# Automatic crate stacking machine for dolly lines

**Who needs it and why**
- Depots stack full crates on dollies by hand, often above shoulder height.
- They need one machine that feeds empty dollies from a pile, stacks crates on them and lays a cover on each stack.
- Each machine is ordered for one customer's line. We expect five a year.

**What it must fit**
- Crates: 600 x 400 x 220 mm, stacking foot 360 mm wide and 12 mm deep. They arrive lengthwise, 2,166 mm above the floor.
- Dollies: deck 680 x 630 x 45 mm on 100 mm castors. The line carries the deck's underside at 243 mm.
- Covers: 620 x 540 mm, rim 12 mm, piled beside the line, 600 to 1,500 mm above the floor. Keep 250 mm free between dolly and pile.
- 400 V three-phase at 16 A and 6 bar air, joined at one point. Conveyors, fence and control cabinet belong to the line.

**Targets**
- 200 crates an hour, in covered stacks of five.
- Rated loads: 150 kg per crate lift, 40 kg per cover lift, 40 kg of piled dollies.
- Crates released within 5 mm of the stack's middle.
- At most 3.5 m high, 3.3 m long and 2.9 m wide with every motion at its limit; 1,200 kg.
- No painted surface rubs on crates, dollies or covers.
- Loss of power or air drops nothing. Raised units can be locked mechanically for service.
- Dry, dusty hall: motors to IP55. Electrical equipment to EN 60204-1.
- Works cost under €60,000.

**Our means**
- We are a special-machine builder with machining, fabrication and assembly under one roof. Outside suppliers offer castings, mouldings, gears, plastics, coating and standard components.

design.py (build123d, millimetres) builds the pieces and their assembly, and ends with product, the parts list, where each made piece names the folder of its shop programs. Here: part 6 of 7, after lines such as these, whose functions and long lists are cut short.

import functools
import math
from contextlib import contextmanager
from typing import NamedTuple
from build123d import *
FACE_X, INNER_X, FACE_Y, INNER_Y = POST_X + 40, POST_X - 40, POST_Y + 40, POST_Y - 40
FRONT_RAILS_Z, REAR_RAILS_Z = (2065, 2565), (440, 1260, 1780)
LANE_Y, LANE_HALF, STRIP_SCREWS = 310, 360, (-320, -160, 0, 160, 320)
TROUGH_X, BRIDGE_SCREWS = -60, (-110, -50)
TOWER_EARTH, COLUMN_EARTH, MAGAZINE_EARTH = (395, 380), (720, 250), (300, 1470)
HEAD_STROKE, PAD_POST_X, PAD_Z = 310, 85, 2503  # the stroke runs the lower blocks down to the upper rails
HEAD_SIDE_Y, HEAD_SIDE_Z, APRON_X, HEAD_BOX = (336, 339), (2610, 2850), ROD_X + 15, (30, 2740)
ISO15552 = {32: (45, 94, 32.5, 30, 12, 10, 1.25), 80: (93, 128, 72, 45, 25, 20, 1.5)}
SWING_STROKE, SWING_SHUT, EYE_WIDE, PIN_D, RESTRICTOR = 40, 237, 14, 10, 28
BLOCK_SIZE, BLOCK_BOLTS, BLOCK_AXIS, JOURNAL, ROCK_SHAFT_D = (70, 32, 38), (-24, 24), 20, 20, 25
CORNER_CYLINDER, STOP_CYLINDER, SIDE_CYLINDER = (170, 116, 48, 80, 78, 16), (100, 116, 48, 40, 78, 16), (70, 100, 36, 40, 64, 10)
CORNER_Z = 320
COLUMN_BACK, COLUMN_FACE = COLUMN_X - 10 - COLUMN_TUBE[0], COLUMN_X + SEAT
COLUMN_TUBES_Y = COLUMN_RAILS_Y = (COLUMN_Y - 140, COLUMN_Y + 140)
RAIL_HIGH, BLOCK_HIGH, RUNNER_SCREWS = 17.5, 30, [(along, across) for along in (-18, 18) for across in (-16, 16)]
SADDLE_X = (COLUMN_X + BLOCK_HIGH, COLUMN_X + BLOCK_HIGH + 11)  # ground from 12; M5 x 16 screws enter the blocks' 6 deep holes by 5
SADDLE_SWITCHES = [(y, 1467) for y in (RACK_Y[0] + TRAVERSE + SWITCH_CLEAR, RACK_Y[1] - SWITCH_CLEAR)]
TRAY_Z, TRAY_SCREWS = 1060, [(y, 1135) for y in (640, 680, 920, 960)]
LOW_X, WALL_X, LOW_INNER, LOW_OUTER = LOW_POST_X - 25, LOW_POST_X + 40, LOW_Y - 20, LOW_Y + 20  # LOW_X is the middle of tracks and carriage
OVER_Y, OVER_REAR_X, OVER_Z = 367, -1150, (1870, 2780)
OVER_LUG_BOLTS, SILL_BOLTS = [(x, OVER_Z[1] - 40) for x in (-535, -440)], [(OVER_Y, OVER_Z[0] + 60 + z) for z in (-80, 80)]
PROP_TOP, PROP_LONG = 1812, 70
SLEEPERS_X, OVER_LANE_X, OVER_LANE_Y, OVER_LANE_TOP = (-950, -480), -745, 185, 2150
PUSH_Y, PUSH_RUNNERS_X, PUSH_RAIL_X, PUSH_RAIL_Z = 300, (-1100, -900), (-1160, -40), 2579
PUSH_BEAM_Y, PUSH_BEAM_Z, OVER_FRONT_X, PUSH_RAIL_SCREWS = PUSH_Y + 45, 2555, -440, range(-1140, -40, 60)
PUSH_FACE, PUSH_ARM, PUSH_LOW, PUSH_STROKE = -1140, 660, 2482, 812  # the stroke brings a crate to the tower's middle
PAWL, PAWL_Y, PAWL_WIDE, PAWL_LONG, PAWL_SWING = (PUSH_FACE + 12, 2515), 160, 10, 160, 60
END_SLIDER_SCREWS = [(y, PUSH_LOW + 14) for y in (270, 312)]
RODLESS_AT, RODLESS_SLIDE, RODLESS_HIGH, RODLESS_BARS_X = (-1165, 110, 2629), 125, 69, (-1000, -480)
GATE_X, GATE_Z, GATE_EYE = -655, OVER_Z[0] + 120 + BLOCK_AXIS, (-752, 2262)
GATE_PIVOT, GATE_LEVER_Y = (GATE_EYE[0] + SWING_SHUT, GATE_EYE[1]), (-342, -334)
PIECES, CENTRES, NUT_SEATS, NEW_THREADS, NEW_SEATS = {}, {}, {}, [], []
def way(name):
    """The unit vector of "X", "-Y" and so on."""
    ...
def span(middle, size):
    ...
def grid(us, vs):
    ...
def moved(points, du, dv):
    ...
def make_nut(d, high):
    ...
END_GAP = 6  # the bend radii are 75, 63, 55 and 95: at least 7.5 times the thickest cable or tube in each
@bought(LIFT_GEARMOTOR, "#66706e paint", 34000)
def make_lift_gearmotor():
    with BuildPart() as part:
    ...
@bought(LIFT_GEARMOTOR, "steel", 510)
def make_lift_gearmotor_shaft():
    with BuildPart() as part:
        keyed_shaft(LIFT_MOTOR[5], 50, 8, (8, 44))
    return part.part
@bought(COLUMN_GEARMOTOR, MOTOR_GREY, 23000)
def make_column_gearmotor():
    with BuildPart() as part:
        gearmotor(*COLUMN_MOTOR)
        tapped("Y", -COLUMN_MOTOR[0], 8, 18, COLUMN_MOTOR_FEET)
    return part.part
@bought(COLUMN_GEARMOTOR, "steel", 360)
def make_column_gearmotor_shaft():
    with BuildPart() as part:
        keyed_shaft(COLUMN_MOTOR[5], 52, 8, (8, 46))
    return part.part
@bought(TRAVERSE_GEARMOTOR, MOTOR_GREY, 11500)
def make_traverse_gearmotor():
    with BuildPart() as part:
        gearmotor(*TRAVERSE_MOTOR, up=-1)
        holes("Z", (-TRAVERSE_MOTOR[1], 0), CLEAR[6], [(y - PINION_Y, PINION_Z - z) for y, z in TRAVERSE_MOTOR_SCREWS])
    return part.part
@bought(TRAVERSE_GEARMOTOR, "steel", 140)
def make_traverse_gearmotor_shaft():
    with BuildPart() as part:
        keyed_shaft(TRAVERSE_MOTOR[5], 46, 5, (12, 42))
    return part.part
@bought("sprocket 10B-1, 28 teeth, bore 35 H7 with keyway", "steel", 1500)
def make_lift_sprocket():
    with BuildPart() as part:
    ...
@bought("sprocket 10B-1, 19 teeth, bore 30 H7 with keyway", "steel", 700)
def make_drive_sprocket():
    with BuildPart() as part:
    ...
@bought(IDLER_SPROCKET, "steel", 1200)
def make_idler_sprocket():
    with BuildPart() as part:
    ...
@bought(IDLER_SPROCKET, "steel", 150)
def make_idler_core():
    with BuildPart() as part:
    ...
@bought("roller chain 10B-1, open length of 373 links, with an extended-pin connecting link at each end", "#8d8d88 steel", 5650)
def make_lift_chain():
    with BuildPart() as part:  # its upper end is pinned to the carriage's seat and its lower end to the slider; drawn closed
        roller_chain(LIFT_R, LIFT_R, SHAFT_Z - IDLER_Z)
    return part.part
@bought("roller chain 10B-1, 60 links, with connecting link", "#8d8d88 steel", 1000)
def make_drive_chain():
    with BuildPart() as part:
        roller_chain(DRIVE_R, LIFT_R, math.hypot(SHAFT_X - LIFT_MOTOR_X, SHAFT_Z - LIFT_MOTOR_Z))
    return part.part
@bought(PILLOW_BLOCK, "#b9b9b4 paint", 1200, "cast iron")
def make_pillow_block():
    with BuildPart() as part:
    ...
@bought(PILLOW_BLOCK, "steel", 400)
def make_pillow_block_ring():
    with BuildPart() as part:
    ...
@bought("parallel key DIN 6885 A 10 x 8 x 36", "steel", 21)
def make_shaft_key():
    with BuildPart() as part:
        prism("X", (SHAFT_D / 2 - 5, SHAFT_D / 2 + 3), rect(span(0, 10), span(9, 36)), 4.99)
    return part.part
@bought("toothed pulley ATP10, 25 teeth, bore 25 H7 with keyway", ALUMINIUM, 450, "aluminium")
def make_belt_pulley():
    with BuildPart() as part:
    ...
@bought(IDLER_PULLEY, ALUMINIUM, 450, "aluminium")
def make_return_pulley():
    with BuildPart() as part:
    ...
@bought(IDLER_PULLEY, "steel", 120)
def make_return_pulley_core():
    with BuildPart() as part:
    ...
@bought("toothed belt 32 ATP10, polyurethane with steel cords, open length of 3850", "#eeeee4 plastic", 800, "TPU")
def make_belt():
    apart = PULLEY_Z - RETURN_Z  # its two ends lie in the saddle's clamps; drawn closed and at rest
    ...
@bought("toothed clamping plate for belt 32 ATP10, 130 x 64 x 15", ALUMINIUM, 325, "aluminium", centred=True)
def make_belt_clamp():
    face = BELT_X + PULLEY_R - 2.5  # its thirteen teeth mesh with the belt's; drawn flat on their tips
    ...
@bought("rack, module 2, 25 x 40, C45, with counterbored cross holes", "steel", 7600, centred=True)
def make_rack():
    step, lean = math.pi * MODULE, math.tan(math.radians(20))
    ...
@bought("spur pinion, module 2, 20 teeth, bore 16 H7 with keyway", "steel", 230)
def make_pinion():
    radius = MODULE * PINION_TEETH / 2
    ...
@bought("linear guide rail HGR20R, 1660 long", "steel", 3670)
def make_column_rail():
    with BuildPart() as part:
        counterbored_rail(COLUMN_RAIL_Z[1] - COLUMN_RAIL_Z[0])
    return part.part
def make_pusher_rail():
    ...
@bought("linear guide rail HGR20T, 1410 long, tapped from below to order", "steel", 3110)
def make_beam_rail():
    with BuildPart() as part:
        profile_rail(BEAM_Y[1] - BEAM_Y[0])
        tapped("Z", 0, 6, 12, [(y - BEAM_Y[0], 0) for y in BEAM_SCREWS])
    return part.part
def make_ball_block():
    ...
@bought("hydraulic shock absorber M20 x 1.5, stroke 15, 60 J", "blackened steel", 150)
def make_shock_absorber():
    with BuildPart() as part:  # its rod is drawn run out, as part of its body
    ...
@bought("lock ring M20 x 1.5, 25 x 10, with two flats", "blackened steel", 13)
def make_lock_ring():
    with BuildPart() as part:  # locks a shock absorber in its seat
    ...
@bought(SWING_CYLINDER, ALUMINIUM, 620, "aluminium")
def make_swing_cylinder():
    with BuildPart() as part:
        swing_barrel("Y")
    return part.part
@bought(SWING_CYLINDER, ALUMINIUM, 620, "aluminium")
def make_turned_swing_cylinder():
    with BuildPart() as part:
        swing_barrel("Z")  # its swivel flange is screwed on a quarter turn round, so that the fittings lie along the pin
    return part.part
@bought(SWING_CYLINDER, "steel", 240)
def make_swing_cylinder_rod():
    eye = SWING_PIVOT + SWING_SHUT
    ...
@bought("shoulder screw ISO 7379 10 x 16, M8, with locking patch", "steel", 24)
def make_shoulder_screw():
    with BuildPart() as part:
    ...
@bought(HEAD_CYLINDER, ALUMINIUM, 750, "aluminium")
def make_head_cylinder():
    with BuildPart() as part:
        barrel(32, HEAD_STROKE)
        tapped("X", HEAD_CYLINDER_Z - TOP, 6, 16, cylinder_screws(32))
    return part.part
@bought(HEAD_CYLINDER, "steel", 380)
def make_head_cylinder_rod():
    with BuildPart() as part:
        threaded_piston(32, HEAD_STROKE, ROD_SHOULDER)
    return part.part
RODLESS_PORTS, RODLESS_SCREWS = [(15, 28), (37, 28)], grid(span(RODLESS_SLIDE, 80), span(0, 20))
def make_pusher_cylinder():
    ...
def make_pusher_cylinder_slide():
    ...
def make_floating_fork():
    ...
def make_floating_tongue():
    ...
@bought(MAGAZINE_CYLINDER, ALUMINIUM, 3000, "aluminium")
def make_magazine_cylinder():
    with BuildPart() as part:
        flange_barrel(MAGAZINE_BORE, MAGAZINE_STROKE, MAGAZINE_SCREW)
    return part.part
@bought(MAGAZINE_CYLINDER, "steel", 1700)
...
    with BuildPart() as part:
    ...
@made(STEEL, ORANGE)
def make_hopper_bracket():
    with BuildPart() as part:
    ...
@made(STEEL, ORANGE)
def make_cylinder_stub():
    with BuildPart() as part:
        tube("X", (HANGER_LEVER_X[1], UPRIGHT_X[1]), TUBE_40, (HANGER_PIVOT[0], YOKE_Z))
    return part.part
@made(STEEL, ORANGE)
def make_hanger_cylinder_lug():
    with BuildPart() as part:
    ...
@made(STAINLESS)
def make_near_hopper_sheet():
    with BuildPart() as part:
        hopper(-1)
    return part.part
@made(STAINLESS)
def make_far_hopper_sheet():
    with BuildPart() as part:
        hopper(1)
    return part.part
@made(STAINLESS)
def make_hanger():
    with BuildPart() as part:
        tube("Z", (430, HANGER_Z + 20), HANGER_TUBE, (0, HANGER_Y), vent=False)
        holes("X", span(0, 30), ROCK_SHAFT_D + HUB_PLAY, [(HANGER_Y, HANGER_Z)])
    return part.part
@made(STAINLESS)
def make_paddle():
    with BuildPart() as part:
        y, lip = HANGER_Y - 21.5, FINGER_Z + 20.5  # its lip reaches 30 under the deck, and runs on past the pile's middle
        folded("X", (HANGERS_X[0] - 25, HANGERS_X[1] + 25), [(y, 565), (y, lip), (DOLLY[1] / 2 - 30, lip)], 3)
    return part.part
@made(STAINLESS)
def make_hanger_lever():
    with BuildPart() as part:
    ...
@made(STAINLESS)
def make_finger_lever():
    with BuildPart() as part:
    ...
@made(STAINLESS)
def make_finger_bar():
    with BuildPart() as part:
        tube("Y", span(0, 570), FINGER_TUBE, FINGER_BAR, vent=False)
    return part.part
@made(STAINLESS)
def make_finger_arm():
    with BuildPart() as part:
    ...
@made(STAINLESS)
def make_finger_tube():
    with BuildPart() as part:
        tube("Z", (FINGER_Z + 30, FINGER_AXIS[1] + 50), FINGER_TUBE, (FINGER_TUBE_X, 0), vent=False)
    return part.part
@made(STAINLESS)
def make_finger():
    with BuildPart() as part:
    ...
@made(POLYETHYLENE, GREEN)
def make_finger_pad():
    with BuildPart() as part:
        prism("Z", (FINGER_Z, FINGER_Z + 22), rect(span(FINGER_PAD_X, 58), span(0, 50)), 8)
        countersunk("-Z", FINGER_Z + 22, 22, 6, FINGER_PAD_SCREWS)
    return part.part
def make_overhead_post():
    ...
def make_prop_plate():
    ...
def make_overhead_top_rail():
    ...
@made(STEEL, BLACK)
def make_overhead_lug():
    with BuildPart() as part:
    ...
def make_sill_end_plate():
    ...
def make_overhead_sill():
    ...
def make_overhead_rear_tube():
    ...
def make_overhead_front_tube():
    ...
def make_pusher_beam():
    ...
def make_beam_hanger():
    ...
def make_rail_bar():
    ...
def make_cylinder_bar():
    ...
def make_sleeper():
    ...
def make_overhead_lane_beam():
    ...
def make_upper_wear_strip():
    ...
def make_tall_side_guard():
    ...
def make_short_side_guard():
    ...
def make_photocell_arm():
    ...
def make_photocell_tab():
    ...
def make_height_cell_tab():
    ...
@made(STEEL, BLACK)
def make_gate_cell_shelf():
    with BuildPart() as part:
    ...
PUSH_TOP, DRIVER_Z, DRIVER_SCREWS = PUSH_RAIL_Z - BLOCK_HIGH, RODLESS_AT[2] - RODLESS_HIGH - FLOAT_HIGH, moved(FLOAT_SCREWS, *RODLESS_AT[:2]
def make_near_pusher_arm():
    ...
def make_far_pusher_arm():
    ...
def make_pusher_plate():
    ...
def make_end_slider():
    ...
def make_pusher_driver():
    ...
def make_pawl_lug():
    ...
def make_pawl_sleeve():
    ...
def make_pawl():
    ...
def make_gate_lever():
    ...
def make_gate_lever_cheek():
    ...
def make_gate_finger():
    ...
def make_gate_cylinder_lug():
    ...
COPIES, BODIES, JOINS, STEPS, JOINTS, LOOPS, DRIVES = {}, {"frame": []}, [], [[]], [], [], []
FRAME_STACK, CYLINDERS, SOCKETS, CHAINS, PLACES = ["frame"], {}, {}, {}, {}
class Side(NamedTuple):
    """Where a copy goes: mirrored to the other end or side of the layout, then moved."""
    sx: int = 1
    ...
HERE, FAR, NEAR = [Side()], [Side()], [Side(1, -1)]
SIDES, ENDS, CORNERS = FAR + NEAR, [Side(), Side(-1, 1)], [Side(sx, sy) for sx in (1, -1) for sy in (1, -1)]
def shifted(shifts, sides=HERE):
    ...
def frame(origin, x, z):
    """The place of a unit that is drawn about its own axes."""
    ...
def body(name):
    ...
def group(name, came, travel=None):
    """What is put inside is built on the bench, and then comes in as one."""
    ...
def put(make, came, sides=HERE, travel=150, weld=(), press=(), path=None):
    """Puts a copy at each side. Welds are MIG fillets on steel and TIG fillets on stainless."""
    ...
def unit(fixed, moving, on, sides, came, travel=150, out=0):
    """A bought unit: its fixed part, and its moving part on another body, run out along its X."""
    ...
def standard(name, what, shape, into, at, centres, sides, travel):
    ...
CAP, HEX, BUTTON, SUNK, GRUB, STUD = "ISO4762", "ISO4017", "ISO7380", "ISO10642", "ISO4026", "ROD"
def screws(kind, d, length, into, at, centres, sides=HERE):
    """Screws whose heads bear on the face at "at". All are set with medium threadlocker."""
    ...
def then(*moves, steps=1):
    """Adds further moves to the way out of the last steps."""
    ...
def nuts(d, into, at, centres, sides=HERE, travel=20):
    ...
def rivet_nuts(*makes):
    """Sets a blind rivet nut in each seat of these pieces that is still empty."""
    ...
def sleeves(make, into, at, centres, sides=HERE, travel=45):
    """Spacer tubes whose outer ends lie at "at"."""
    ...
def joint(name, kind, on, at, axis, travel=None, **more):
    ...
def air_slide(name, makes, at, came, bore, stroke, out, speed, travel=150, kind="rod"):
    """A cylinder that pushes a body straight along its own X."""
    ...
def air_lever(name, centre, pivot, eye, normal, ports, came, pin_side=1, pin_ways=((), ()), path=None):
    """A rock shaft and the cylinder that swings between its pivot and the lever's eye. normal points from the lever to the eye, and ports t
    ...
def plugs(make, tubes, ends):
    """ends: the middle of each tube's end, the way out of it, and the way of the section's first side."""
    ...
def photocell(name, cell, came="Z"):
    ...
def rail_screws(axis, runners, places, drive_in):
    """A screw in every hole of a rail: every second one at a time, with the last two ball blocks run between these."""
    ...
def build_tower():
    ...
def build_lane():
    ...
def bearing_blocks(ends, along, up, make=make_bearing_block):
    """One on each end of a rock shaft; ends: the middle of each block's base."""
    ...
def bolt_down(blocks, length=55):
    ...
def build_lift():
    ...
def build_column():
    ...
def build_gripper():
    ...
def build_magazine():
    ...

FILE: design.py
def build_overhead():
    props = [(OVER_REAR_X, OVER_Y)]
    with group("overhead frame", "-X", 500):
        put(make_overhead_rear_tube, "Z")
        put(make_overhead_post, "Y", SIDES, weld=[make_overhead_rear_tube])
        put(make_overhead_sill, "X", SIDES, weld=[make_overhead_post])
        put(make_sill_end_plate, "X", SIDES, weld=[make_overhead_sill])
        put(make_overhead_top_rail, "X", SIDES, weld=[make_overhead_post])
        put(make_overhead_front_tube, "Z", weld=[make_overhead_top_rail])
        put(make_beam_hanger, "-Z", SIDES, weld=[make_overhead_top_rail, make_overhead_front_tube])
        put(make_pusher_beam, "-Z", SIDES, weld=[make_overhead_post, make_beam_hanger])
        put(make_rail_bar, "-Z", SIDES, weld=[make_pusher_beam])
        put(make_cylinder_bar, "Z", shifted([(x, 0, 0) for x in RODLESS_BARS_X]), 200, weld=[make_pusher_beam])
        put(make_prop_plate, "-Z", SIDES, weld=[make_overhead_post])
        put(make_photocell_arm, "-X", shifted([(0, 0, OVER_CELL[0][2] + 10)]) + shifted([(0, 0, HEIGHT_CELL[0][2])], NEAR), weld=[make_overhead_post])
        put(make_photocell_tab, "-X", weld=[make_photocell_arm])
        put(make_height_cell_tab, "-X", weld=[make_photocell_arm])
        put(make_sill_cable_rod, "-Y", [frame((x, -OVER_Y - 25, OVER_Z[0] + 95), "X", "Z")[0] for x in (-970, -590)], weld=[make_overhead_sill])
        rivet_nuts(make_overhead_sill, make_overhead_top_rail)
        plugs(make_base_rail_plug, [make_pusher_beam], [((OVER_FRONT_X + 30, sy * PUSH_BEAM_Y, PUSH_BEAM_Z + 50), "X", "Y") for sy in (1, -1)])
        # Two jack studs stand on the magazine's blocks, and carry the frame's rear end
        for side, name in zip(SIDES, ("far prop stud", "near prop stud")):
            with group(name, "-Z", 60):
                screws(HEX, 16, PROP_LONG, "Z", PROP_TOP + 0.64 * 16, props, [side])
                standard("Lock nut M16", "ISO4035 M16", make_nut(16, 8), "Z", OVER_Z[0] - 15, props, [side], 60)
                STEPS[-1][-1]["from"] = way("Z")
    screws(HEX, 8, 25, "-Y", OVER_Y + 28, OVER_LUG_BOLTS, SIDES)
    screws(HEX, 8, 25, "X", -FACE_X - 8, SILL_BOLTS, SIDES)
    with group("gate", [Vector(0, 0, 85), Vector(0, 1000, 0)]):
        with body("gate"):
            put(make_long_rock_shaft, "Z", frame((GATE_X, 0, GATE_Z), "Z", "Y"))
            put(make_gate_finger, "Y", travel=400, weld=[make_long_rock_shaft])
            put(make_gate_lever, "-Y", weld=[make_long_rock_shaft])
            put(make_gate_lever_cheek, "-Y", weld=[make_gate_lever])
        blocks = bearing_blocks([(GATE_X, y, GATE_Z - BLOCK_AXIS) for y in (-OVER_Y, OVER_Y)], "X", "Z", make_black_bearing_block)
    bolt_down(blocks)
    then((0, 0, 40), steps=2)
    with group("overhead lane", [Vector(0, 0, 60), Vector(0, -22, 0), Vector(0, 0, 215), Vector(0, -1000, 0)]):
        put(make_overhead_lane_beam, "Z")
        put(make_sleeper, "-Z", shifted([(x, 0, 0) for x in SLEEPERS_X]), weld=[make_overhead_lane_beam])
        put(make_overhead_lane_beam, "Z", NEAR, weld=[make_sleeper])
        sleeves(make_small_sleeve, "-Z", OVER_Z[0] + 160, grid(SLEEPERS_X, [OVER_Y]), SIDES)
        put(make_tall_side_guard, "-Y", weld=[make_sleeper])
        put(make_short_side_guard, "-Y", weld=[make_sleeper])
        put(make_gate_cylinder_lug, "-X", weld=[make_sleeper])
        rivet_nuts(make_overhead_lane_beam, make_sleeper)
        put(make_upper_wear_strip, "Z", SIDES)
        screws(SUNK, 6, 30, "-Z", OVER_LANE_TOP + 16, [(OVER_LANE_X + x, OVER_LANE_Y) for x in STRIP_SCREWS], SIDES)
    for side in SIDES:
        screws(CAP, 6, 55, "-Z", OVER_Z[0] + 160, grid(SLEEPERS_X, [OVER_Y]), [side])
        then((50, 0, 0), (0, side.sy * 150, 0))
    y = GATE_LEVER_Y[0] - EYE_WIDE / 2
    air_lever("gate", *(Vector(x, y, z) for x, z in ((GATE_X, GATE_Z), GATE_PIVOT, GATE_EYE)), way("-Y"), way("Z"), way("Z"), pin_side=-1)
    for sy in (1, -1):
        with group(f"pusher guide at {sy * PUSH_Y}", "-X", 1150):
            put(make_pusher_rail, "Z", frame((PUSH_RAIL_X[0], sy * PUSH_Y, PUSH_RAIL_Z), "X", "-Z"))
            with body("pusher"):
                put(make_ball_block, "-X", [frame((x, sy * PUSH_Y, PUSH_RAIL_Z), "X", "-Z")[0] for x in PUSH_RUNNERS_X[::-1]], 320)
        rail_screws("X", PUSH_RUNNERS_X[::-1], PUSH_RAIL_SCREWS, lambda row: screws(CAP, 5, 16, "Z", PUSH_RAIL_Z - 9, grid(row, [sy * PUSH_Y])))
    air_slide("pusher", (make_pusher_cylinder, make_pusher_cylinder_slide), frame(RODLESS_AT, "X", "-Z"), "-X", 32, PUSH_STROKE, 0, 600, 1100, "rodless")
    screws(CAP, 6, 20, "-Z", RODLESS_AT[2] + 12, grid(RODLESS_BARS_X, span(RODLESS_AT[1], 30)))
    with body("pusher"):
        at = frame((*RODLESS_AT[:2], RODLESS_AT[2] - RODLESS_HIGH), "X", "-Z")
        unit(make_floating_fork, make_floating_tongue, "pusher", at, "-Z", 60)
        screws(CAP, 6, 16, "-Z", 6, RODLESS_SCREWS, at)
        with group("pusher", [Vector(0, 0, -10), Vector(-700, 0, 0)]):
            put(make_pusher_plate, "X")
            put(make_near_pusher_arm, "X", weld=[make_pusher_plate])
            put(make_far_pusher_arm, "X", weld=[make_pusher_plate])
            put(make_pusher_driver, "X", weld=[make_pusher_plate])
            pawl = [Side(1, sy, Pos(0, PAWL_Y, 0)) for sy in (1, -1)]
            put(make_pawl_lug, "X", pawl, weld=[make_pusher_plate])
            with group("pawl", "X", 60):
                with body("pawl"):
                    put(make_pawl, "X", pawl[:1])
                sleeves(make_pawl_sleeve, "-Y", PAWL_WIDE / 2 + 1, [PAWL], pawl[:1])
            nuts(8, "Y", -PAWL_WIDE / 2 - 7, [PAWL], pawl[:1], 60)
            STEPS[-1][-1]["from"] = way("-Z")
            screws(HEX, 8, 35, "-Y", PAWL_WIDE / 2 + 7, [PAWL], pawl[:1])
            then((0, 0, -100))
            put(make_end_slider, "-Z", SIDES, 60)
            screws(SUNK, 6, 45, "-X", PUSH_FACE + 35, END_SLIDER_SCREWS, SIDES)
        screws(CAP, 5, 10, "Z", PUSH_TOP - 5, [screw for x in PUSH_RUNNERS_X for screw in moved(RUNNER_SCREWS, x, PUSH_Y)], SIDES)
        screws(CAP, 6, 20, "Z", DRIVER_Z - 10, DRIVER_SCREWS)
    joint("pawl", "hinge", "pusher", (PAWL[0], PAWL_Y, PAWL[1]), "-Y", (0, PAWL_SWING), holds_by="load")
    for name, cell in (("infeed photocell", OVER_CELL), ("height photocell", HEIGHT_CELL), ("gate photocell", GATE_CELL)):
        photocell(name, cell)


# ---------------------------------------------------------------- Cables and air tubes

CABLES = []
# Diameter and finish
POWER, LIGHT_POWER, ENCODER, TRUNK, LEAD = (12, "black rubber"), (10, "black rubber"), (8, "#4f8f4a plastic"), (10, "#9a9da0 plastic"), (5, "#8b8e91 plastic")
BEAM_TRUNK, MAINS_AIR, AIR, EARTH = (8, "black rubber"), (8, "#2f6fc0 plastic"), (6, "#2f6fc0 plastic"), (7, "#b5c235 plastic")
BUNDLE_PITCH, LANE_X, SIDE_LANE, VALVE_LANE = 7, FACE_X + 23, FACE_Y + 20, WALL_X + 72

def cable(kind, start, route, end):
    """From socket to socket round the corners of a route. A tuple is a corner of a tied bundle, in which each cable has its
    own place; a Vector is passed exactly; a list is either with its bend radius; a body's name holds for the corners after it."""
    (d, finish), k = kind, len(CABLES)
    place, bend, on = (Vector(k % 4, k // 4 % 4, (k + k // 4) % 4) - Vector(1.5, 1.5, 1.5)) * BUNDLE_PITCH, 3.6 * d, start[0]
    corners = [(on, start[1], 0), (on, start[1] + start[2] * (bend + d), bend)]
    for item in route:
        if isinstance(item, str):
            on = item
        else:
            point, radius = item if isinstance(item, list) else (item, bend)
            corners.append((on, point if isinstance(point, Vector) else Vector(point) + place, radius))
    corners += [(end[0], end[1] + end[2] * (bend + d), bend), (end[0], end[1], 0)]
    runs = [b[1] - a[1] for a, b in zip(corners, corners[1:])]
    cuts = [0, *(radius * math.tan(math.radians(a.get_angle(b)) / 2) for (_, _, radius), a, b in zip(corners[1:], runs, runs[1:])), 0]
    room = [min(1, 0.99 * run.length / (a + b + 1e-6)) for run, a, b in zip(runs, cuts, cuts[1:])]
    through = [[start[0], start[1], start[2]]]
    for (on, point, _), cut, a, b, shares in zip(corners[1:], cuts[1:], runs, runs[1:], zip(room, room[1:])):
        cut *= min(shares)
        through += [[on, point - a.normalized() * cut, a.normalized()], [on, point + b.normalized() * cut, b.normalized()]][:2 if cut > 1 else 1]
    CABLES.append({"d": d, "finish": finish, "through": through + [[end[0], end[1], -end[2]]]})


def through_chain(moving, lane, lead=75):
    """The route through an energy chain from its fixed to its moving end, so far from its middle."""
    fixed, at, (half, _, deep, left, right, free) = CHAINS[moving]
    radius, (first, last) = half - (deep + END_GAP) / 2, (left, right)[::free]
    point = lambda hand, y: at.point(Vector(free * (hand * radius - END_GAP / 2), y, lane))
    return [fixed, point(-1, first + lead), [point(-1, -radius), radius - 1], [point(1, -radius), radius - 1], moving, point(1, last + 75)]


def banjos(name, out):
    """A cylinder's two restrictors, turned to face this way."""
    on, at, bore, stroke, kind = CYLINDERS[name]
    if kind == "guided":
        points = [(x, 0, (CORNER_CYLINDER if bore == 32 else SIDE_CYLINDER)[2] / 2 + 5) for x in (-12, -20 - stroke)]
    elif kind == "rodless":
        points = [(x, 31, z) for x, z in RODLESS_PORTS]
    else:
        high = ISO15552[bore][0] / 2 + RESTRICTOR / 2
        points = [(x, 0, high) if kind == "turned" else (x, high, 0) for x in (-14, 14 - ISO15552[bore][1] - stroke)]
    return [(on, at.point(Vector(point)) + way(out) * 7, way(out)) for point in points]


def reeds(name):
    """The lead of a cylinder's reed switches."""
    on, at, bore, _, kind = CYLINDERS[name]  # the two switches' leads meet in a splitter, and are drawn as one
    if kind == "rodless":
        return on, at.point(Vector(RODLESS_SLIDE, 29, 28)), at.way(way("Y"))
    face = (CORNER_CYLINDER if bore == 32 else SIDE_CYLINDER)[2] / 2 - 3 if kind == "guided" else ISO15552[bore][0] / 2
    return on, at.point(Vector(-45, 12 * (kind == "guided"), face)), at.way(way("Z"))


def tubes(ports, route, name, out):
    """Both air tubes of a cylinder."""
    for k, (port, banjo) in enumerate(zip(ports, banjos(name, out))):
        cable(AIR, port, route(k) if callable(route) else route, banjo)


def flipped(route):
    """The same route on the other side of the lane."""
    return [item if isinstance(item, str) else [*flipped(item[:1]), item[1]] if isinstance(item, list) else (item[0], -item[1], item[2]) for item in route]


def run_cables():
    """The routes follow the frame's members."""
    top, bottom = iter(SOCKETS["connector top"]), iter(SOCKETS["connector bottom"])
    lower, upper, beam, high, low = (SOCKETS[name + " box"] for name in ("lower post", "upper post", "beam", "high magazine", "low magazine"))
    station = lambda k: SOCKETS["valve terminal"][2 * k:2 * k + 2]
    only = lambda name: SOCKETS[name][0]
    duct_x, duct_y = COLUMN_BACK - 30, COLUMN_TUBES_Y[0]

    # The column: motors and switches through the duct, and the gripper through two energy chains
    duct_top = [(duct_x, duct_y, 2195), (duct_x, 490, 2195)]
    for kind, gland, column_gland in zip((POWER, ENCODER), SOCKETS["lift motor"], SOCKETS["column motor"]):
        cable(kind, next(top), [*duct_top, (duct_x + 25, 487, 2295), (duct_x + 25, SIDE_LANE, 2370), (duct_x + 25, SIDE_LANE, 2510), [(duct_x + 25, 640, 2510), 70], [(duct_x + 5, 640, 2660), 70], [(-290, 640, 2660), 70], [(-290, 610, 2925), 70]], gland)
        cable(kind, next(top), [*duct_top, (20, 500, 2195), (20, 510, 2420)], column_gland)
    cable(LEAD, next(top), [*duct_top, (LANE_X, 490, 2195), (LANE_X + 5, 485, 2310), (LANE_X, 318, 2310)], only("upper post switch"))
    duct_side = [(duct_x, duct_y, 1090), (duct_x, 680, 1090)]
    for name, z in (("lower column switch", 850), ("upper column switch", 1850)):
        cable(LEAD, next(top), [*duct_side, (duct_x, 670, 1090 + (z - 1090) / 4), (duct_x + 40, 660, z), Vector(COLUMN_FACE + 6, 655, z)], only(name))
    saddle = lambda lane: [*duct_side, (duct_x, 840, 1085), *through_chain("gripper lift", lane, 115)]
    for kind, lane, gland in zip((LIGHT_POWER, ENCODER), (21, 11), SOCKETS["traverse motor"]):
        cable(kind, next(top), [*saddle(lane), [(432, 920, 1680), 70], (540, 1060, 1680)], gland)
    for name, lane, y in (("outer traverse switch", 3.5, 580), ("inner traverse switch", -2.5, 820)):
        cable(LEAD, next(top), [*saddle(lane), Vector(432, 925 - lane, 1610), Vector(SADDLE_X[1] + 6, 905, 1610 + lane), Vector(SADDLE_X[1] + 6, y, 1610 + lane), Vector(SADDLE_X[1] + 6, y, SADDLE_SWITCHES[0][1])], only(name))
    to_beam = lambda lane, side: [*saddle(lane), (432, 1030, 1250), (432, 1030, 985), (BEAM_CHAIN_AT[0], 960, 985), (BEAM_CHAIN_AT[0], 540, 985), Vector(BEAM_CHAIN_AT[0] + side, 540, TRAY_Z + 16), *through_chain("traverse", side)]
    cable(BEAM_TRUNK, next(top), [*to_beam(-10, -6), (550, 210, 1190), (550, 200, 1320), Vector(485, 290, 1335), Vector(485, 690, 1335), [Vector(535, 790, 1335), 45], [Vector(535, 730, 1410), 40]], only("beam box side"))
    cable(MAINS_AIR, next(top), [*to_beam(-19, 6), (530, 170, 1200)], only("gripper valve inlet"))

    # The gripper: along the beam's face and the arms
    from_box = [(535, 420, 1195), (535, 285, 1195), (528, 285, 1381)]
    cable(LEAD, beam[0], [*from_box[:2], (535, 285, 1310)], only("gripper valve coils"))
    cable(LEAD, beam[0], [*from_box[:2], (540, 250, 1270), [(600, 30, 1330), 50]], only("distance sensor"))
    along_arm = [(528, -80, 1381), (528, -365, 1381), (625, -365, 1381)]
    jaws, bars = SOCKETS["gripper valve"][:2], SOCKETS["gripper valve"][2:]  # a tee on each port feeds both cylinders of a pair; the tees are left out
    over_arm = [(720, -358, 1335), (880, -412, 1295), [(1085, -412, 1280), 50], (1085, -405, 1165)]
    for name, ports, route, out, gland in (("front jaw", jaws, [*along_arm, (720, -335, 1370), (1060, -350, 1395)], "-Y", 1), ("near side bar", bars, along_arm + over_arm, "X", 1),
                                           ("rear jaw", jaws, flipped([*along_arm, (720, -366, 1350)]), "Y", 2), ("far side bar", bars, flipped(along_arm + over_arm), "X", 2)):
        tubes(ports, route, name, out)
        cable(LEAD, beam[gland], from_box + (route if route[0][1] < 0 else route[1:]), reeds(name))

    # The tower: along the base, up the posts and over the cross rails
    floor = [(300, 530, 28), (400, 515, 28), (392, 420, 50)]
    up_front = [(392, -SIDE_LANE, 50), (392, -SIDE_LANE, 210), (340, -SIDE_LANE, 290), (340, -SIDE_LANE, 900), (395, -448, 1000)]
    near_base = [(315, -480, 215), (270, -480, 120), (-270, -480, 120), (-315, -485, 215), (-LANE_X, -485, 225), (-LANE_X, -SIDE_LANE, 290)]
    far_base = [(duct_x, duct_y, 35), (230, 510, 70), (190, 480, 120), *flipped(near_base[2:])]
    valve_lane = [(VALVE_LANE, -150, 1390), (VALVE_LANE, -SIDE_LANE, 1390), (-LANE_X, -SIDE_LANE, 1390)]
    to_upper = [(LANE_X, -SIDE_LANE, 1720), (400, -560, 1660), (400, -560, 1385)]
    front_rail = lambda z: [(428, 440, z + 22), (428, -SIDE_LANE - 6, z + 22), (LANE_X, -SIDE_LANE - 4, z - 60)]
    to_high = [(-650, -LOW_OUTER - 25, 1390), (VALVE_LANE, -LOW_OUTER - 25, 1390), *valve_lane[1:]]
    under_rail = [(345, -470, 1075), (290, -445, 1160), (-LANE_X, -445, 1160), (-LANE_X, -SIDE_LANE, 1390), (VALVE_LANE, -SIDE_LANE, 1390)]
    cable(TRUNK, next(bottom), floor + up_front, lower[2])
    cable(TRUNK, next(top), [*duct_top, *front_rail(FRONT_RAILS_Z[0]), to_upper[0], (400, -600, 1680)], only("upper post box side"))
    cable(TRUNK, lower[0], [*under_rail, valve_lane[0]], station(0)[0])
    cable(TRUNK, only("lower post box side"), [(395, -590, 1160), (320, -490, 1160), *under_rail[1:], *to_high[1::-1]], high[4])
    behind_sill = [(-420, -500, 150), (-540, 24 - LOW_INNER, 95), (-1120, 24 - LOW_INNER, 95), (-1210, 24 - LOW_INNER, 170), (-1275, -LOW_OUTER - 35, 170)]
    for kind, gland in zip([LEAD] * 3, low):
        cable(kind, lower[3], [*up_front[:1:-1], *near_base[:4], *behind_sill], gland)
    cable(MAINS_AIR, next(bottom), far_base + flipped(valve_lane[::-1]), station(12)[0])
    cable(EARTH, next(bottom), [*floor, *up_front[:2], *near_base[:-1], (-TOWER_EARTH[0], -470, CORNER_Z + 85)], only("tower earth"))
    cable(EARTH, next(bottom), [(295, 650, 40), (310, 720, 100)], only("column earth"))
    cable(EARTH, next(bottom), far_base + flipped([*valve_lane[:0:-1], (VALVE_LANE, -310, 1375)]), only("magazine earth"))
    cable(LEAD, next(bottom), [*far_base[:3], (170, 490, 290)], only("lane photocell"))
    cable(LEAD, next(bottom), [*floor[:2], (392, 460, 420), Vector(LANE_X, 325, 412)], only("lower post switch"))
    cable(LEAD, upper[3], [*to_upper[::-1], *front_rail(FRONT_RAILS_Z[0])[:0:-1], (426, -280, 2110)], only("stack photocell"))
    into_head = [Vector(165, -478, 2830), Vector(120, -400, 2880), Vector(120, -290, 2880), Vector(170, -200, 2790), Vector(APRON_X + 33, -170, HEAD_BOX[1] + 16)]
    cable(LEAD, upper[1], [*to_upper[::-1], Vector(LANE_X + 5, -SIDE_LANE - 4, 2600), [Vector(LANE_X - 8, -SIDE_LANE - 10, 2750), 30], [Vector(443, -482, 2750), 30], *through_chain("hold-down", 0), *into_head], SOCKETS["head box"][1])
    cable(LEAD, SOCKETS["head box"][0], [Vector(APRON_X + 33, -130, HEAD_BOX[1] - 16), Vector(PAD_POST_X + 36, -130, HEAD_BOX[1])], only("head photocell"))

    # The centring station: one valve for each corner, and one for the centre stop
    def beneath(name):
        return tuple(sum((banjo[1] for banjo in banjos(name, "-Z")), Vector(0, 0, -210)) / 2)

    down_rear = [*valve_lane, near_base[-1]]
    for k, side, turn in ((1, "near", list), (10, "far", flipped)):
        rear, front = f"{side} rear centring", f"{side} front centring"
        to_front = turn([*near_base[-2::-1], (LANE_X + 10, -445, 220)]) + [beneath(front)]
        tubes(station(k), lambda port: [*turn(down_rear), *turn([(-LANE_X - 20, -SIDE_LANE, 215)]), banjos(rear, "-Z")[port][1] - Vector(0, 0, 100)], rear, "-Z")
        tubes(station(k + 1), turn(down_rear) + to_front, front, "-Z")
    down_front = up_front[::-1]
    cable(LEAD, lower[4], [*down_front[:4], beneath("near front centring")], reeds("near front centring"))
    cable(LEAD, lower[4], [*down_front[:3], *near_base, beneath("near rear centring")], reeds("near rear centring"))
    cable(LEAD, next(bottom), [*floor[:2], (400, 460, 220), beneath("far front centring")], reeds("far front centring"))
    cable(LEAD, next(bottom), [*far_base, beneath("far rear centring")], reeds("far rear centring"))
    floor_loop = [[(392, 110, 45), 60], [(590, 110, 16), 90], [(590, -90, 16), 90], [(440, -90, 120), 60]]
    tubes(station(3), [*down_rear, *near_base[-2::-1], *down_front[3:], *floor_loop], "centre stop", "-Y")
    cable(LEAD, lower[4], [*down_front, (392, -60, 50), (455, -20, 70)], reeds("centre stop"))

    # The lift's catches through their energy chain, and across the carriage from one to the other
    over_lane = [*to_high[:2], (VALVE_LANE, -SIDE_LANE, 1390), *flipped(valve_lane[1:])]
    to_catch = lambda lane: [(-340, SIDE_LANE, 1445), (-140, SIDE_LANE, 1450), Vector(TROUGH_X - lane, SIDE_LANE, 1450), *through_chain("stack lift", lane)]
    across = lambda k: [Vector(-80, 372 + 7 * k, 2418), Vector(-172 + 7 * k, 372 + 7 * k, 2418), Vector(-172 + 7 * k, -372 - 7 * k, 2418), Vector(-72, -372 - 7 * k, 2418)]
    tubes(station(4), lambda k: [*flipped(valve_lane), *to_catch(-5 - 6.5 * k), Vector(TROUGH_X + 5 + 6.5 * k, 374, 2530 + 110 * k)], "far catch", "-Z")
    tubes(banjos("far catch", "Z"), lambda k: ["stack lift", Vector(-80, 372 + 7 * k, 2615 + 106 * k), *across(k), Vector(-72, -374 - 7 * k, 2530 + 110 * k)], "near catch", "-Z")
    cable(LEAD, high[4], [*over_lane, *to_catch(1), Vector(TROUGH_X - 1, 380, 2611)], reeds("far catch"))
    cable(LEAD, high[4], [*over_lane, *to_catch(6.5), Vector(TROUGH_X - 6.5, 386, 2418), *across(2)[1:], Vector(-62, -386, 2611)], reeds("near catch"))
    cable(LEAD, high[4], [*over_lane, *to_catch(12), Vector(-74, 374, 2440), Vector(-74, 325, 2440), Vector(-150, 325, 2400), Vector(-150, -330, 2400), Vector(170, -330, 2400), Vector(217, -262, 2400)], only("rim photocell"))
    down_head = [[Vector(-150, 50, 2980), Vector(-54, 50, 2980), Vector(-54, 40, 2660)], [Vector(-150, 36, 2986)]]
    tubes(station(9), lambda k: [*flipped(valve_lane), (-LANE_X, SIDE_LANE, 3030), (-240, 130, 3030), *down_head[k]], "hold-down", "-X")
    cable(LEAD, upper[0], [*to_upper[::-1], (LANE_X, -SIDE_LANE, 2500), *front_rail(FRONT_RAILS_Z[1])[1::-1], (LANE_X + 5, SIDE_LANE, 3025), (250, 250, 3025), Vector(46, 0, 3025)], reeds("hold-down"))

    # The overhead infeed and the magazine
    for k, name, route, out in ((5, "gate", [(-LANE_X, -SIDE_LANE, 2340), (-430, -310, 2340), (-510, -280, 2330)], "Y"),
                                (6, "pusher", [(5 - LANE_X, -SIDE_LANE, 2670), (5 - LANE_X, 30, 2670), (-1045, 35, 2670)], "Z")):
        tubes(station(k), valve_lane + route, name, out)
        cable(LEAD, high[2], to_high + route, reeds(name))
    cable(LEAD, high[0], [(-880, -607, 1420), (-880, -607, 1748), [(-1230, -500, 1748), 60], [(-1160, -418, 1850), 90], (-1160, -414, 2440)], only("infeed photocell"))
    cable(LEAD, high[3], [*over_lane, (-LANE_X, SIDE_LANE, 1930), (-470, 414, 1930), (-1160, 414, 1930), (-1160, 414, 2280)], only("height photocell"))
    cable(LEAD, high[3], [*over_lane, (-LANE_X - 5, SIDE_LANE, 2150), (-505, 425, 2210)], only("gate photocell"))
    tubes(station(8), [(VALVE_LANE, 110, 1390), (-660, 110, 1390)], "magazine lift", "Y")
    cable(LEAD, high[1], [*to_high[:2], (VALVE_LANE, 140, 1390), (-605, 140, 1390)], reeds("magazine lift"))
    loop = [(VALVE_LANE, -100, 1390), (VALVE_LANE, -100, 660), "magazine lift", (-525, -130, 660)]
    for name, turn, out in (("near hanger", list, "Y"), ("far hanger", flipped, "-Y"), ("fingers", list, "X")):  # one valve works all three; the fingers' tubes are crossed, as they open by pulling
        route = turn(loop + ([(-555, -150, 1010), (-600, -228, 1030)] if name != "fingers" else [(-520, -140, 1010), (-520, -55, 1010), (-520, -50, 810)]))
        tubes(station(7)[::-1 if name == "fingers" else 1], route, name, out)
        cable(LEAD, high[1], [*to_high[:2], *route], reeds(name))


def depth(name):
    """How many joints lie between a body and the frame."""
    return 0 if name == "frame" else 1 + depth(next(j["on"] for j in JOINTS if j["moves"] == name))


if __name__ == "__main__":
    for stage in (build_tower, build_lane, build_lift, build_column, build_gripper, build_magazine, build_overhead, run_cables):
        stage()

    assembly = Compound(children=[
        *COPIES["Far front post"],  # Far front post
        *COPIES["Base rail"],  # Base rail
        *COPIES["Far rear post"],  # Far rear post
        *COPIES["Base cross tube"],  # Base cross tube
        *COPIES["Near front post"],  # Near front post
        *COPIES["Near rear post"],  # Near rear post
        *COPIES["Lane stub"],  # Lane stub
        *COPIES["Far mid rail"],  # Far mid rail
        *COPIES["Near mid rail"],  # Near mid rail
        *COPIES["Tie pad"],  # Tie pad
        *COPIES["Top rail"],  # Top rail
        *COPIES["Header"],  # Header
        *COPIES["Cross rail"],  # Cross rail
        *COPIES["Bearing pad"],  # Bearing pad
        *COPIES["Idler lug"],  # Idler lug
        *COPIES["Motor shelf"],  # Motor shelf
        *COPIES["Shelf gusset"],  # Shelf gusset
        *COPIES["Buffer seat"],  # Buffer seat
        *COPIES["Foot lug"],  # Foot lug
        *COPIES["Box plate"],  # Box plate
        *COPIES["Front corner bracket"],  # Front corner bracket
        *COPIES["Rear corner bracket"],  # Rear corner bracket
        *COPIES["Stop plate"],  # Stop plate
        *COPIES["Head chain anchor"],  # Head chain anchor
        *COPIES["Cable rod"],  # Cable rod
        *COPIES["Cable hook"],  # Cable hook
        *COPIES["Cable flag"],  # Cable flag
        *COPIES["Photocell stand"],  # Photocell stand
        *COPIES["Overhead lug"],  # Overhead lug
        *COPIES["Gate cell shelf"],  # Gate cell shelf
        *COPIES["Square foot plate"],  # Square foot plate
        *COPIES["Levelling stud M20x150"],  # Levelling stud M20x150
        *COPIES["Lock nut M20"],  # Lock nut M20
        *COPIES["Nut M20"],  # Nut M20
        *COPIES["Small rivet nut"],  # Small rivet nut
        *COPIES["Large rivet nut"],  # Large rivet nut
        *COPIES["Far upper rail"],  # Far upper rail
        *COPIES["Near upper rail"],  # Near upper rail
        *COPIES["Large sleeve"],  # Large sleeve
        *COPIES["Hex bolt M8x55"],  # Hex bolt M8x55
        *COPIES["Post plug"],  # Post plug
        *COPIES["Base rail plug"],  # Base rail plug
        *COPIES["Rail plug"],  # Rail plug
        *COPIES["Cross rail plug"],  # Cross rail plug
        *COPIES["Trough sleeve"],  # Trough sleeve
        *COPIES["Cable trough"],  # Cable trough
        *COPIES["Lift chain anchor"],  # Lift chain anchor
        *COPIES["Hex bolt M6x55"],  # Hex bolt M6x55
        *COPIES["Buffer"],  # Buffer
        *COPIES["Shim pack"],  # Shim pack
        *COPIES["Lift track"],  # Lift track
        *COPIES["Countersunk screw M6x25"],  # Countersunk screw M6x25
        *COPIES["Stack side guide"],  # Stack side guide
        *COPIES["Small sleeve"],  # Small sleeve
        *COPIES["Side guide arm"],  # Side guide arm
        *COPIES["Hex bolt M6x25"],  # Hex bolt M6x25
        *COPIES["Limit switch"],  # Limit switch
        *COPIES["Button screw M4x20"],  # Button screw M4x20
        *COPIES["Idler core"],  # Idler core
        *COPIES["Idler sprocket"],  # Idler sprocket
        *COPIES["Hex bolt M16x55"],  # Hex bolt M16x55
        *COPIES["Cable clip"],  # Cable clip
        *COPIES["Button screw M4x8"],  # Button screw M4x8
        *COPIES["Ring terminal"],  # Ring terminal
        *COPIES["Hex bolt M6x10"],  # Hex bolt M6x10
        *COPIES["Lane rail"],  # Lane rail
        *COPIES["Lane rail end"],  # Lane rail end
        *COPIES["Lane foot"],  # Lane foot
        *COPIES["Wear strip"],  # Wear strip
        *COPIES["Countersunk screw M6x30"],  # Countersunk screw M6x30
        *COPIES["Button screw M6x20"],  # Button screw M6x20
        *COPIES["Corner cylinder"],  # Corner cylinder
        *COPIES["Corner cylinder yoke"],  # Corner cylinder yoke
        *COPIES["Corner plate"],  # Corner plate
        *COPIES["Corner shelf"],  # Corner shelf
        *COPIES["Cap screw M6x12"],  # Cap screw M6x12
        *COPIES["Corner pad"],  # Corner pad
        *COPIES["Countersunk screw M6x35"],  # Countersunk screw M6x35
        *COPIES["Cap screw M6x16"],  # Cap screw M6x16
        *COPIES["Stop cylinder"],  # Stop cylinder
        *COPIES["Stop cylinder yoke"],  # Stop cylinder yoke
        *COPIES["Countersunk screw M6x20"],  # Countersunk screw M6x20
        *COPIES["Stop bracket"],  # Stop bracket
        *COPIES["Button screw M6x16"],  # Button screw M6x16
        *COPIES["Stop pad"],  # Stop pad
        *COPIES["Photocell"],  # Photocell
        *COPIES["Cap screw M4x30"],  # Cap screw M4x30
        *COPIES["Cheek"],  # Cheek
        *COPIES["Carriage tube"],  # Carriage tube
        *COPIES["Chain seat"],  # Chain seat
        *COPIES["Jack lug"],  # Jack lug
        *COPIES["Carriage rib"],  # Carriage rib
        *COPIES["Catch cylinder lug"],  # Catch cylinder lug
        *COPIES["Lift flag"],  # Lift flag
        *COPIES["Rim cell tab"],  # Rim cell tab
        *COPIES["Floating shoe"],  # Floating shoe
        *COPIES["Slide shoe"],  # Slide shoe
        *COPIES["Shoe sleeve"],  # Shoe sleeve
        *COPIES["Shoe cover"],  # Shoe cover
        *COPIES["Chain slider"],  # Chain slider
        *COPIES["Slider plate"],  # Slider plate
        *COPIES["Hex bolt M8x35"],  # Hex bolt M8x35
        *COPIES["Hex bolt M10x100"],  # Hex bolt M10x100
        *COPIES["Nut M10"],  # Nut M10
        *COPIES["Short rock shaft"],  # Short rock shaft
        *COPIES["Catch arm"],  # Catch arm
        *COPIES["Catch blade"],  # Catch blade
        *COPIES["Side guide"],  # Side guide
        *COPIES["Catch lever"],  # Catch lever
        *COPIES["Bearing block"],  # Bearing block
        *COPIES["Block sleeve"],  # Block sleeve
        *COPIES["Large washer"],  # Large washer
        *COPIES["Cap screw M6x55"],  # Cap screw M6x55
        *COPIES["Turned swing cylinder"],  # Turned swing cylinder
        *COPIES["Swing cylinder rod"],  # Swing cylinder rod
        *COPIES["Shoulder screw"],  # Shoulder screw
        *COPIES["Top stop"],  # Top stop
        *COPIES["Cap screw M6x60"],  # Cap screw M6x60
        *COPIES["Head tube"],  # Head tube
        *COPIES["Head side"],  # Head side
        *COPIES["Head leg"],  # Head leg
        *COPIES["Head side rib"],  # Head side rib
        *COPIES["Head bridge"],  # Head bridge
        *COPIES["Pad post"],  # Pad post
        *COPIES["Head rod seat"],  # Head rod seat
        *COPIES["Hold down pad"],  # Hold down pad
        *COPIES["Photocell pad"],  # Photocell pad
        *COPIES["Head apron"],  # Head apron
        *COPIES["Head chain bracket"],  # Head chain bracket
        *COPIES["Cap screw M5x10"],  # Cap screw M5x10
        *COPIES["Head block"],  # Head block
        *COPIES["Head sleeve"],  # Head sleeve
        *COPIES["Washer M6"],  # Washer M6
        *COPIES["Cap screw M6x45"],  # Cap screw M6x45
        *COPIES["Head energy chain"],  # Head energy chain
        *COPIES["Head chain end"],  # Head chain end
        *COPIES["Guide rod"],  # Guide rod
        *COPIES["Rod sleeve"],  # Rod sleeve
        *COPIES["Hex bolt M6x50"],  # Hex bolt M6x50
        *COPIES["Nut M6"],  # Nut M6
        *COPIES["Cylinder bridge"],  # Cylinder bridge
        *COPIES["Head cylinder"],  # Head cylinder
        *COPIES["Head cylinder rod"],  # Head cylinder rod
        *COPIES["Cap screw M6x20"],  # Cap screw M6x20
        *COPIES["Rod nut M10"],  # Rod nut M10
        *COPIES["Lift shaft"],  # Lift shaft
        *COPIES["Shaft key"],  # Shaft key
        *COPIES["Lift sprocket"],  # Lift sprocket
        *COPIES["Set screw M8x16"],  # Set screw M8x16
        *COPIES["Pillow block"],  # Pillow block
        *COPIES["Pillow block ring"],  # Pillow block ring
        *COPIES["Set screw M6x6"],  # Set screw M6x6
        *COPIES["Washer M14"],  # Washer M14
        *COPIES["Hex bolt M14x35"],  # Hex bolt M14x35
        *COPIES["Lift gearmotor"],  # Lift gearmotor
        *COPIES["Lift gearmotor shaft"],  # Lift gearmotor shaft
        *COPIES["Drive sprocket"],  # Drive sprocket
        *COPIES["Set screw M8x12"],  # Set screw M8x12
        *COPIES["Washer M10"],  # Washer M10
        *COPIES["Hex bolt M10x25"],  # Hex bolt M10x25
        *COPIES["Drive chain"],  # Drive chain
        *COPIES["Lift chain"],  # Lift chain
        *COPIES["Clamp sleeve"],  # Clamp sleeve
        *COPIES["Chain clamp"],  # Chain clamp
        *COPIES["Countersunk screw M6x45"],  # Countersunk screw M6x45
        *COPIES["Lift energy chain"],  # Lift energy chain
        *COPIES["Lift chain end"],  # Lift chain end
        *COPIES["Stop sheet"],  # Stop sheet
        *COPIES["Front guide"],  # Front guide
        *COPIES["Rear guide"],  # Rear guide
        *COPIES["Stack corner guide"],  # Stack corner guide
        *COPIES["Head junction box"],  # Head junction box
        *COPIES["Post terminal box"],  # Post terminal box
        *COPIES["Terminal box lid"],  # Terminal box lid
        *COPIES["Cap screw M4x25"],  # Cap screw M4x25
        *COPIES["Column plate"],  # Column plate
        *COPIES["Inner column tube"],  # Inner column tube
        *COPIES["Outer column tube"],  # Outer column tube
        *COPIES["Column base"],  # Column base
        *COPIES["Column cap"],  # Column cap
        *COPIES["Column tube cap"],  # Column tube cap
        *COPIES["Tension bar"],  # Tension bar
        *COPIES["Rail stop"],  # Rail stop
        *COPIES["Long tie"],  # Long tie
        *COPIES["Short tie"],  # Short tie
        *COPIES["Tie foot"],  # Tie foot
        *COPIES["Cable duct"],  # Cable duct
        *COPIES["Hex bolt M8x25"],  # Hex bolt M8x25
        *COPIES["Foot plate"],  # Foot plate
        *COPIES["Button screw M8x10"],  # Button screw M8x10
        *COPIES["Hex bolt M16x120"],  # Hex bolt M16x120
        *COPIES["Shock absorber"],  # Shock absorber
        *COPIES["Lock ring"],  # Lock ring
        *COPIES["Column rail"],  # Column rail
        *COPIES["Ball block"],  # Ball block
        *COPIES["Cap screw M5x16"],  # Cap screw M5x16
        *COPIES["Column gearmotor"],  # Column gearmotor
        *COPIES["Column gearmotor shaft"],  # Column gearmotor shaft
        *COPIES["Belt pulley"],  # Belt pulley
        *COPIES["Set screw M6x12"],  # Set screw M6x12
        *COPIES["Cap screw M8x25"],  # Cap screw M8x25
        *COPIES["Hex bolt M10x65"],  # Hex bolt M10x65
        *COPIES["Pulley fork"],  # Pulley fork
        *COPIES["Return pulley core"],  # Return pulley core
        *COPIES["Return pulley"],  # Return pulley
        *COPIES["Hex bolt M12x65"],  # Hex bolt M12x65
        *COPIES["Nut M12"],  # Nut M12
        *COPIES["Belt"],  # Belt
        *COPIES["Chain gutter"],  # Chain gutter
        *COPIES["Gutter bracket"],  # Gutter bracket
        *COPIES["Hex bolt M6x16"],  # Hex bolt M6x16
        *COPIES["Base connector"],  # Base connector
        *COPIES["Belt spacer"],  # Belt spacer
        *COPIES["Saddle"],  # Saddle
        *COPIES["Saddle flag"],  # Saddle flag
        *COPIES["Button screw M5x20"],  # Button screw M5x20
        *COPIES["Striker"],  # Striker
        *COPIES["Button screw M8x25"],  # Button screw M8x25
        *COPIES["Belt clamp"],  # Belt clamp
        *COPIES["Cap screw M8x50"],  # Cap screw M8x50
        *COPIES["Chain tray"],  # Chain tray
        *COPIES["Button screw M6x12"],  # Button screw M6x12
        *COPIES["Column energy chain"],  # Column energy chain
        *COPIES["Column chain end"],  # Column chain end
        *COPIES["Beam plate"],  # Beam plate
        *COPIES["Beam channel"],  # Beam channel
        *COPIES["Rack ledge"],  # Rack ledge
        *COPIES["Rack back"],  # Rack back
        *COPIES["Channel cap"],  # Channel cap
        *COPIES["Beam chain anchor"],  # Beam chain anchor
        *COPIES["Near arm"],  # Near arm
        *COPIES["Far arm"],  # Far arm
        *COPIES["Cross brace"],  # Cross brace
        *COPIES["Jaw cylinder lug"],  # Jaw cylinder lug
        *COPIES["Arm strap"],  # Arm strap
        *COPIES["Rack"],  # Rack
        *COPIES["Cap screw M6x25"],  # Cap screw M6x25
        *COPIES["Beam rail"],  # Beam rail
        *COPIES["Hex bolt M6x20"],  # Hex bolt M6x20
        *COPIES["Beam terminal box"],  # Beam terminal box
        *COPIES["Gripper valve"],  # Gripper valve
        *COPIES["Cap screw M4x35"],  # Cap screw M4x35
        *COPIES["Middle bar"],  # Middle bar
        *COPIES["Side cylinder"],  # Side cylinder
        *COPIES["Side cylinder yoke"],  # Side cylinder yoke
        *COPIES["Side bar"],  # Side bar
        *COPIES["Rear bar"],  # Rear bar
        *COPIES["Sensor strap"],  # Sensor strap
        *COPIES["Distance sensor"],  # Distance sensor
        *COPIES["Front bar"],  # Front bar
        *COPIES["Carrier frame"],  # Carrier frame
        *COPIES["Carrier sleeve"],  # Carrier sleeve
        *COPIES["Hook strap"],  # Hook strap
        *COPIES["Strap bar"],  # Strap bar
        *COPIES["Strap spacer"],  # Strap spacer
        *COPIES["Cap screw M6x80"],  # Cap screw M6x80
        *COPIES["Cap screw M6x75"],  # Cap screw M6x75
        *COPIES["Long rock shaft"],  # Long rock shaft
        *COPIES["Left jaw housing"],  # Left jaw housing
        *COPIES["Right jaw housing"],  # Right jaw housing
        *COPIES["Jaw crank"],  # Jaw crank
        *COPIES["Jaw pad"],  # Jaw pad
        *COPIES["Sleeve nut"],  # Sleeve nut
        *COPIES["Swing cylinder"],  # Swing cylinder
        *COPIES["Beam stop"],  # Beam stop
        *COPIES["Beam buffer"],  # Beam buffer
        *COPIES["Motor mount"],  # Motor mount
        *COPIES["Traverse gearmotor"],  # Traverse gearmotor
        *COPIES["Traverse gearmotor shaft"],  # Traverse gearmotor shaft
        *COPIES["Pinion"],  # Pinion
        *COPIES["Set screw M5x8"],  # Set screw M5x8
        *COPIES["Cap screw M6x150"],  # Cap screw M6x150
        *COPIES["Beam energy chain"],  # Beam energy chain
        *COPIES["Beam chain end"],  # Beam chain end
        *COPIES["Magazine wall"],  # Magazine wall
        *COPIES["Magazine post"],  # Magazine post
        *COPIES["Near magazine post"],  # Near magazine post
        *COPIES["Magazine lintel"],  # Magazine lintel
        *COPIES["Magazine rear post"],  # Magazine rear post
        *COPIES["Magazine sill"],  # Magazine sill
        *COPIES["Magazine cross tube"],  # Magazine cross tube
        *COPIES["Prop block"],  # Prop block
        *COPIES["Front bar arm"],  # Front bar arm
        *COPIES["Magazine shelf"],  # Magazine shelf
        *COPIES["Low box plate"],  # Low box plate
        *COPIES["High box plate"],  # High box plate
        *COPIES["Magazine track"],  # Magazine track
        *COPIES["Lower yoke"],  # Lower yoke
        *COPIES["Upright"],  # Upright
        *COPIES["Upper yoke"],  # Upper yoke
        *COPIES["Rod seat leg"],  # Rod seat leg
        *COPIES["Rod seat"],  # Rod seat
        *COPIES["Fork"],  # Fork
        *COPIES["Fork strut"],  # Fork strut
        *COPIES["Block pad"],  # Block pad
        *COPIES["Carriage web"],  # Carriage web
        *COPIES["Finger leg"],  # Finger leg
        *COPIES["Finger block pad"],  # Finger block pad
        *COPIES["Finger cylinder lug"],  # Finger cylinder lug
        *COPIES["Hopper bracket"],  # Hopper bracket
        *COPIES["Cylinder stub"],  # Cylinder stub
        *COPIES["Hanger cylinder lug"],  # Hanger cylinder lug
        *COPIES["Fork plug"],  # Fork plug
        *COPIES["Thrust pad"],  # Thrust pad
        *COPIES["Countersunk screw M6x65"],  # Countersunk screw M6x65
        *COPIES["Finger lever"],  # Finger lever
        *COPIES["Finger arm"],  # Finger arm
        *COPIES["Finger bar"],  # Finger bar
        *COPIES["Finger tube"],  # Finger tube
        *COPIES["Finger"],  # Finger
        *COPIES["Finger pad"],  # Finger pad
        *COPIES["Black bearing block"],  # Black bearing block
        *COPIES["Cap screw M6x50"],  # Cap screw M6x50
        *COPIES["Hanger shaft"],  # Hanger shaft
        *COPIES["Hanger"],  # Hanger
        *COPIES["Paddle"],  # Paddle
        *COPIES["Hanger lever"],  # Hanger lever
        *COPIES["Far hopper sheet"],  # Far hopper sheet
        *COPIES["Near hopper sheet"],  # Near hopper sheet
        *COPIES["Upright cover"],  # Upright cover
        *COPIES["Track stop"],  # Track stop
        *COPIES["Magazine front bar"],  # Magazine front bar
        *COPIES["Magazine cylinder"],  # Magazine cylinder
        *COPIES["Magazine cylinder rod"],  # Magazine cylinder rod
        *COPIES["Rod nut M20"],  # Rod nut M20
        *COPIES["Rod coupling"],  # Rod coupling
        *COPIES["Cap screw M10x25"],  # Cap screw M10x25
        *COPIES["Valve terminal"],  # Valve terminal
        *COPIES["Terminal box"],  # Terminal box
        *COPIES["Magazine tie"],  # Magazine tie
        *COPIES["Tie spacer"],  # Tie spacer
        *COPIES["Tie tab"],  # Tie tab
        *COPIES["Hex bolt M8x30"],  # Hex bolt M8x30
        *COPIES["Hex bolt M8x160"],  # Hex bolt M8x160
        *COPIES["Overhead rear tube"],  # Overhead rear tube
        *COPIES["Overhead post"],  # Overhead post
        *COPIES["Overhead sill"],  # Overhead sill
        *COPIES["Sill end plate"],  # Sill end plate
        *COPIES["Overhead top rail"],  # Overhead top rail
        *COPIES["Overhead front tube"],  # Overhead front tube
        *COPIES["Beam hanger"],  # Beam hanger
        *COPIES["Pusher beam"],  # Pusher beam
        *COPIES["Rail bar"],  # Rail bar
        *COPIES["Cylinder bar"],  # Cylinder bar
        *COPIES["Prop plate"],  # Prop plate
        *COPIES["Photocell arm"],  # Photocell arm
        *COPIES["Photocell tab"],  # Photocell tab
        *COPIES["Height cell tab"],  # Height cell tab
        *COPIES["Sill cable rod"],  # Sill cable rod
        *COPIES["Hex bolt M16x70"],  # Hex bolt M16x70
        *COPIES["Lock nut M16"],  # Lock nut M16
        *COPIES["Gate finger"],  # Gate finger
        *COPIES["Gate lever"],  # Gate lever
        *COPIES["Gate lever cheek"],  # Gate lever cheek
        *COPIES["Overhead lane beam"],  # Overhead lane beam
        *COPIES["Sleeper"],  # Sleeper
        *COPIES["Tall side guard"],  # Tall side guard
        *COPIES["Short side guard"],  # Short side guard
        *COPIES["Gate cylinder lug"],  # Gate cylinder lug
        *COPIES["Upper wear strip"],  # Upper wear strip
        *COPIES["Pusher rail"],  # Pusher rail
        *COPIES["Pusher cylinder"],  # Pusher cylinder
        *COPIES["Pusher cylinder slide"],  # Pusher cylinder slide
        *COPIES["Floating fork"],  # Floating fork
        *COPIES["Floating tongue"],  # Floating tongue
        *COPIES["Pusher plate"],  # Pusher plate
        *COPIES["Near pusher arm"],  # Near pusher arm
        *COPIES["Far pusher arm"],  # Far pusher arm
        *COPIES["Pusher driver"],  # Pusher driver
        *COPIES["Pawl lug"],  # Pawl lug
        *COPIES["Pawl"],  # Pawl
        *COPIES["Pawl sleeve"],  # Pawl sleeve
        *COPIES["Nut M8"],  # Nut M8
        *COPIES["End slider"],  # End slider
    ])

    product = {
        "name": "Automatic crate stacking and handling machine",
        "yearly": 5,

        "pieces": PIECES,
        "bodies": BODIES,
        "joins": JOINS,
        "joints": sorted(JOINTS, key=lambda j: depth(j["moves"])),
        "loops": LOOPS,
        "stops": [{"joint": "pawl", "at": at, "between": ["Pawl-1", "Pusher plate-1"]} for at in (0, PAWL_SWING)],
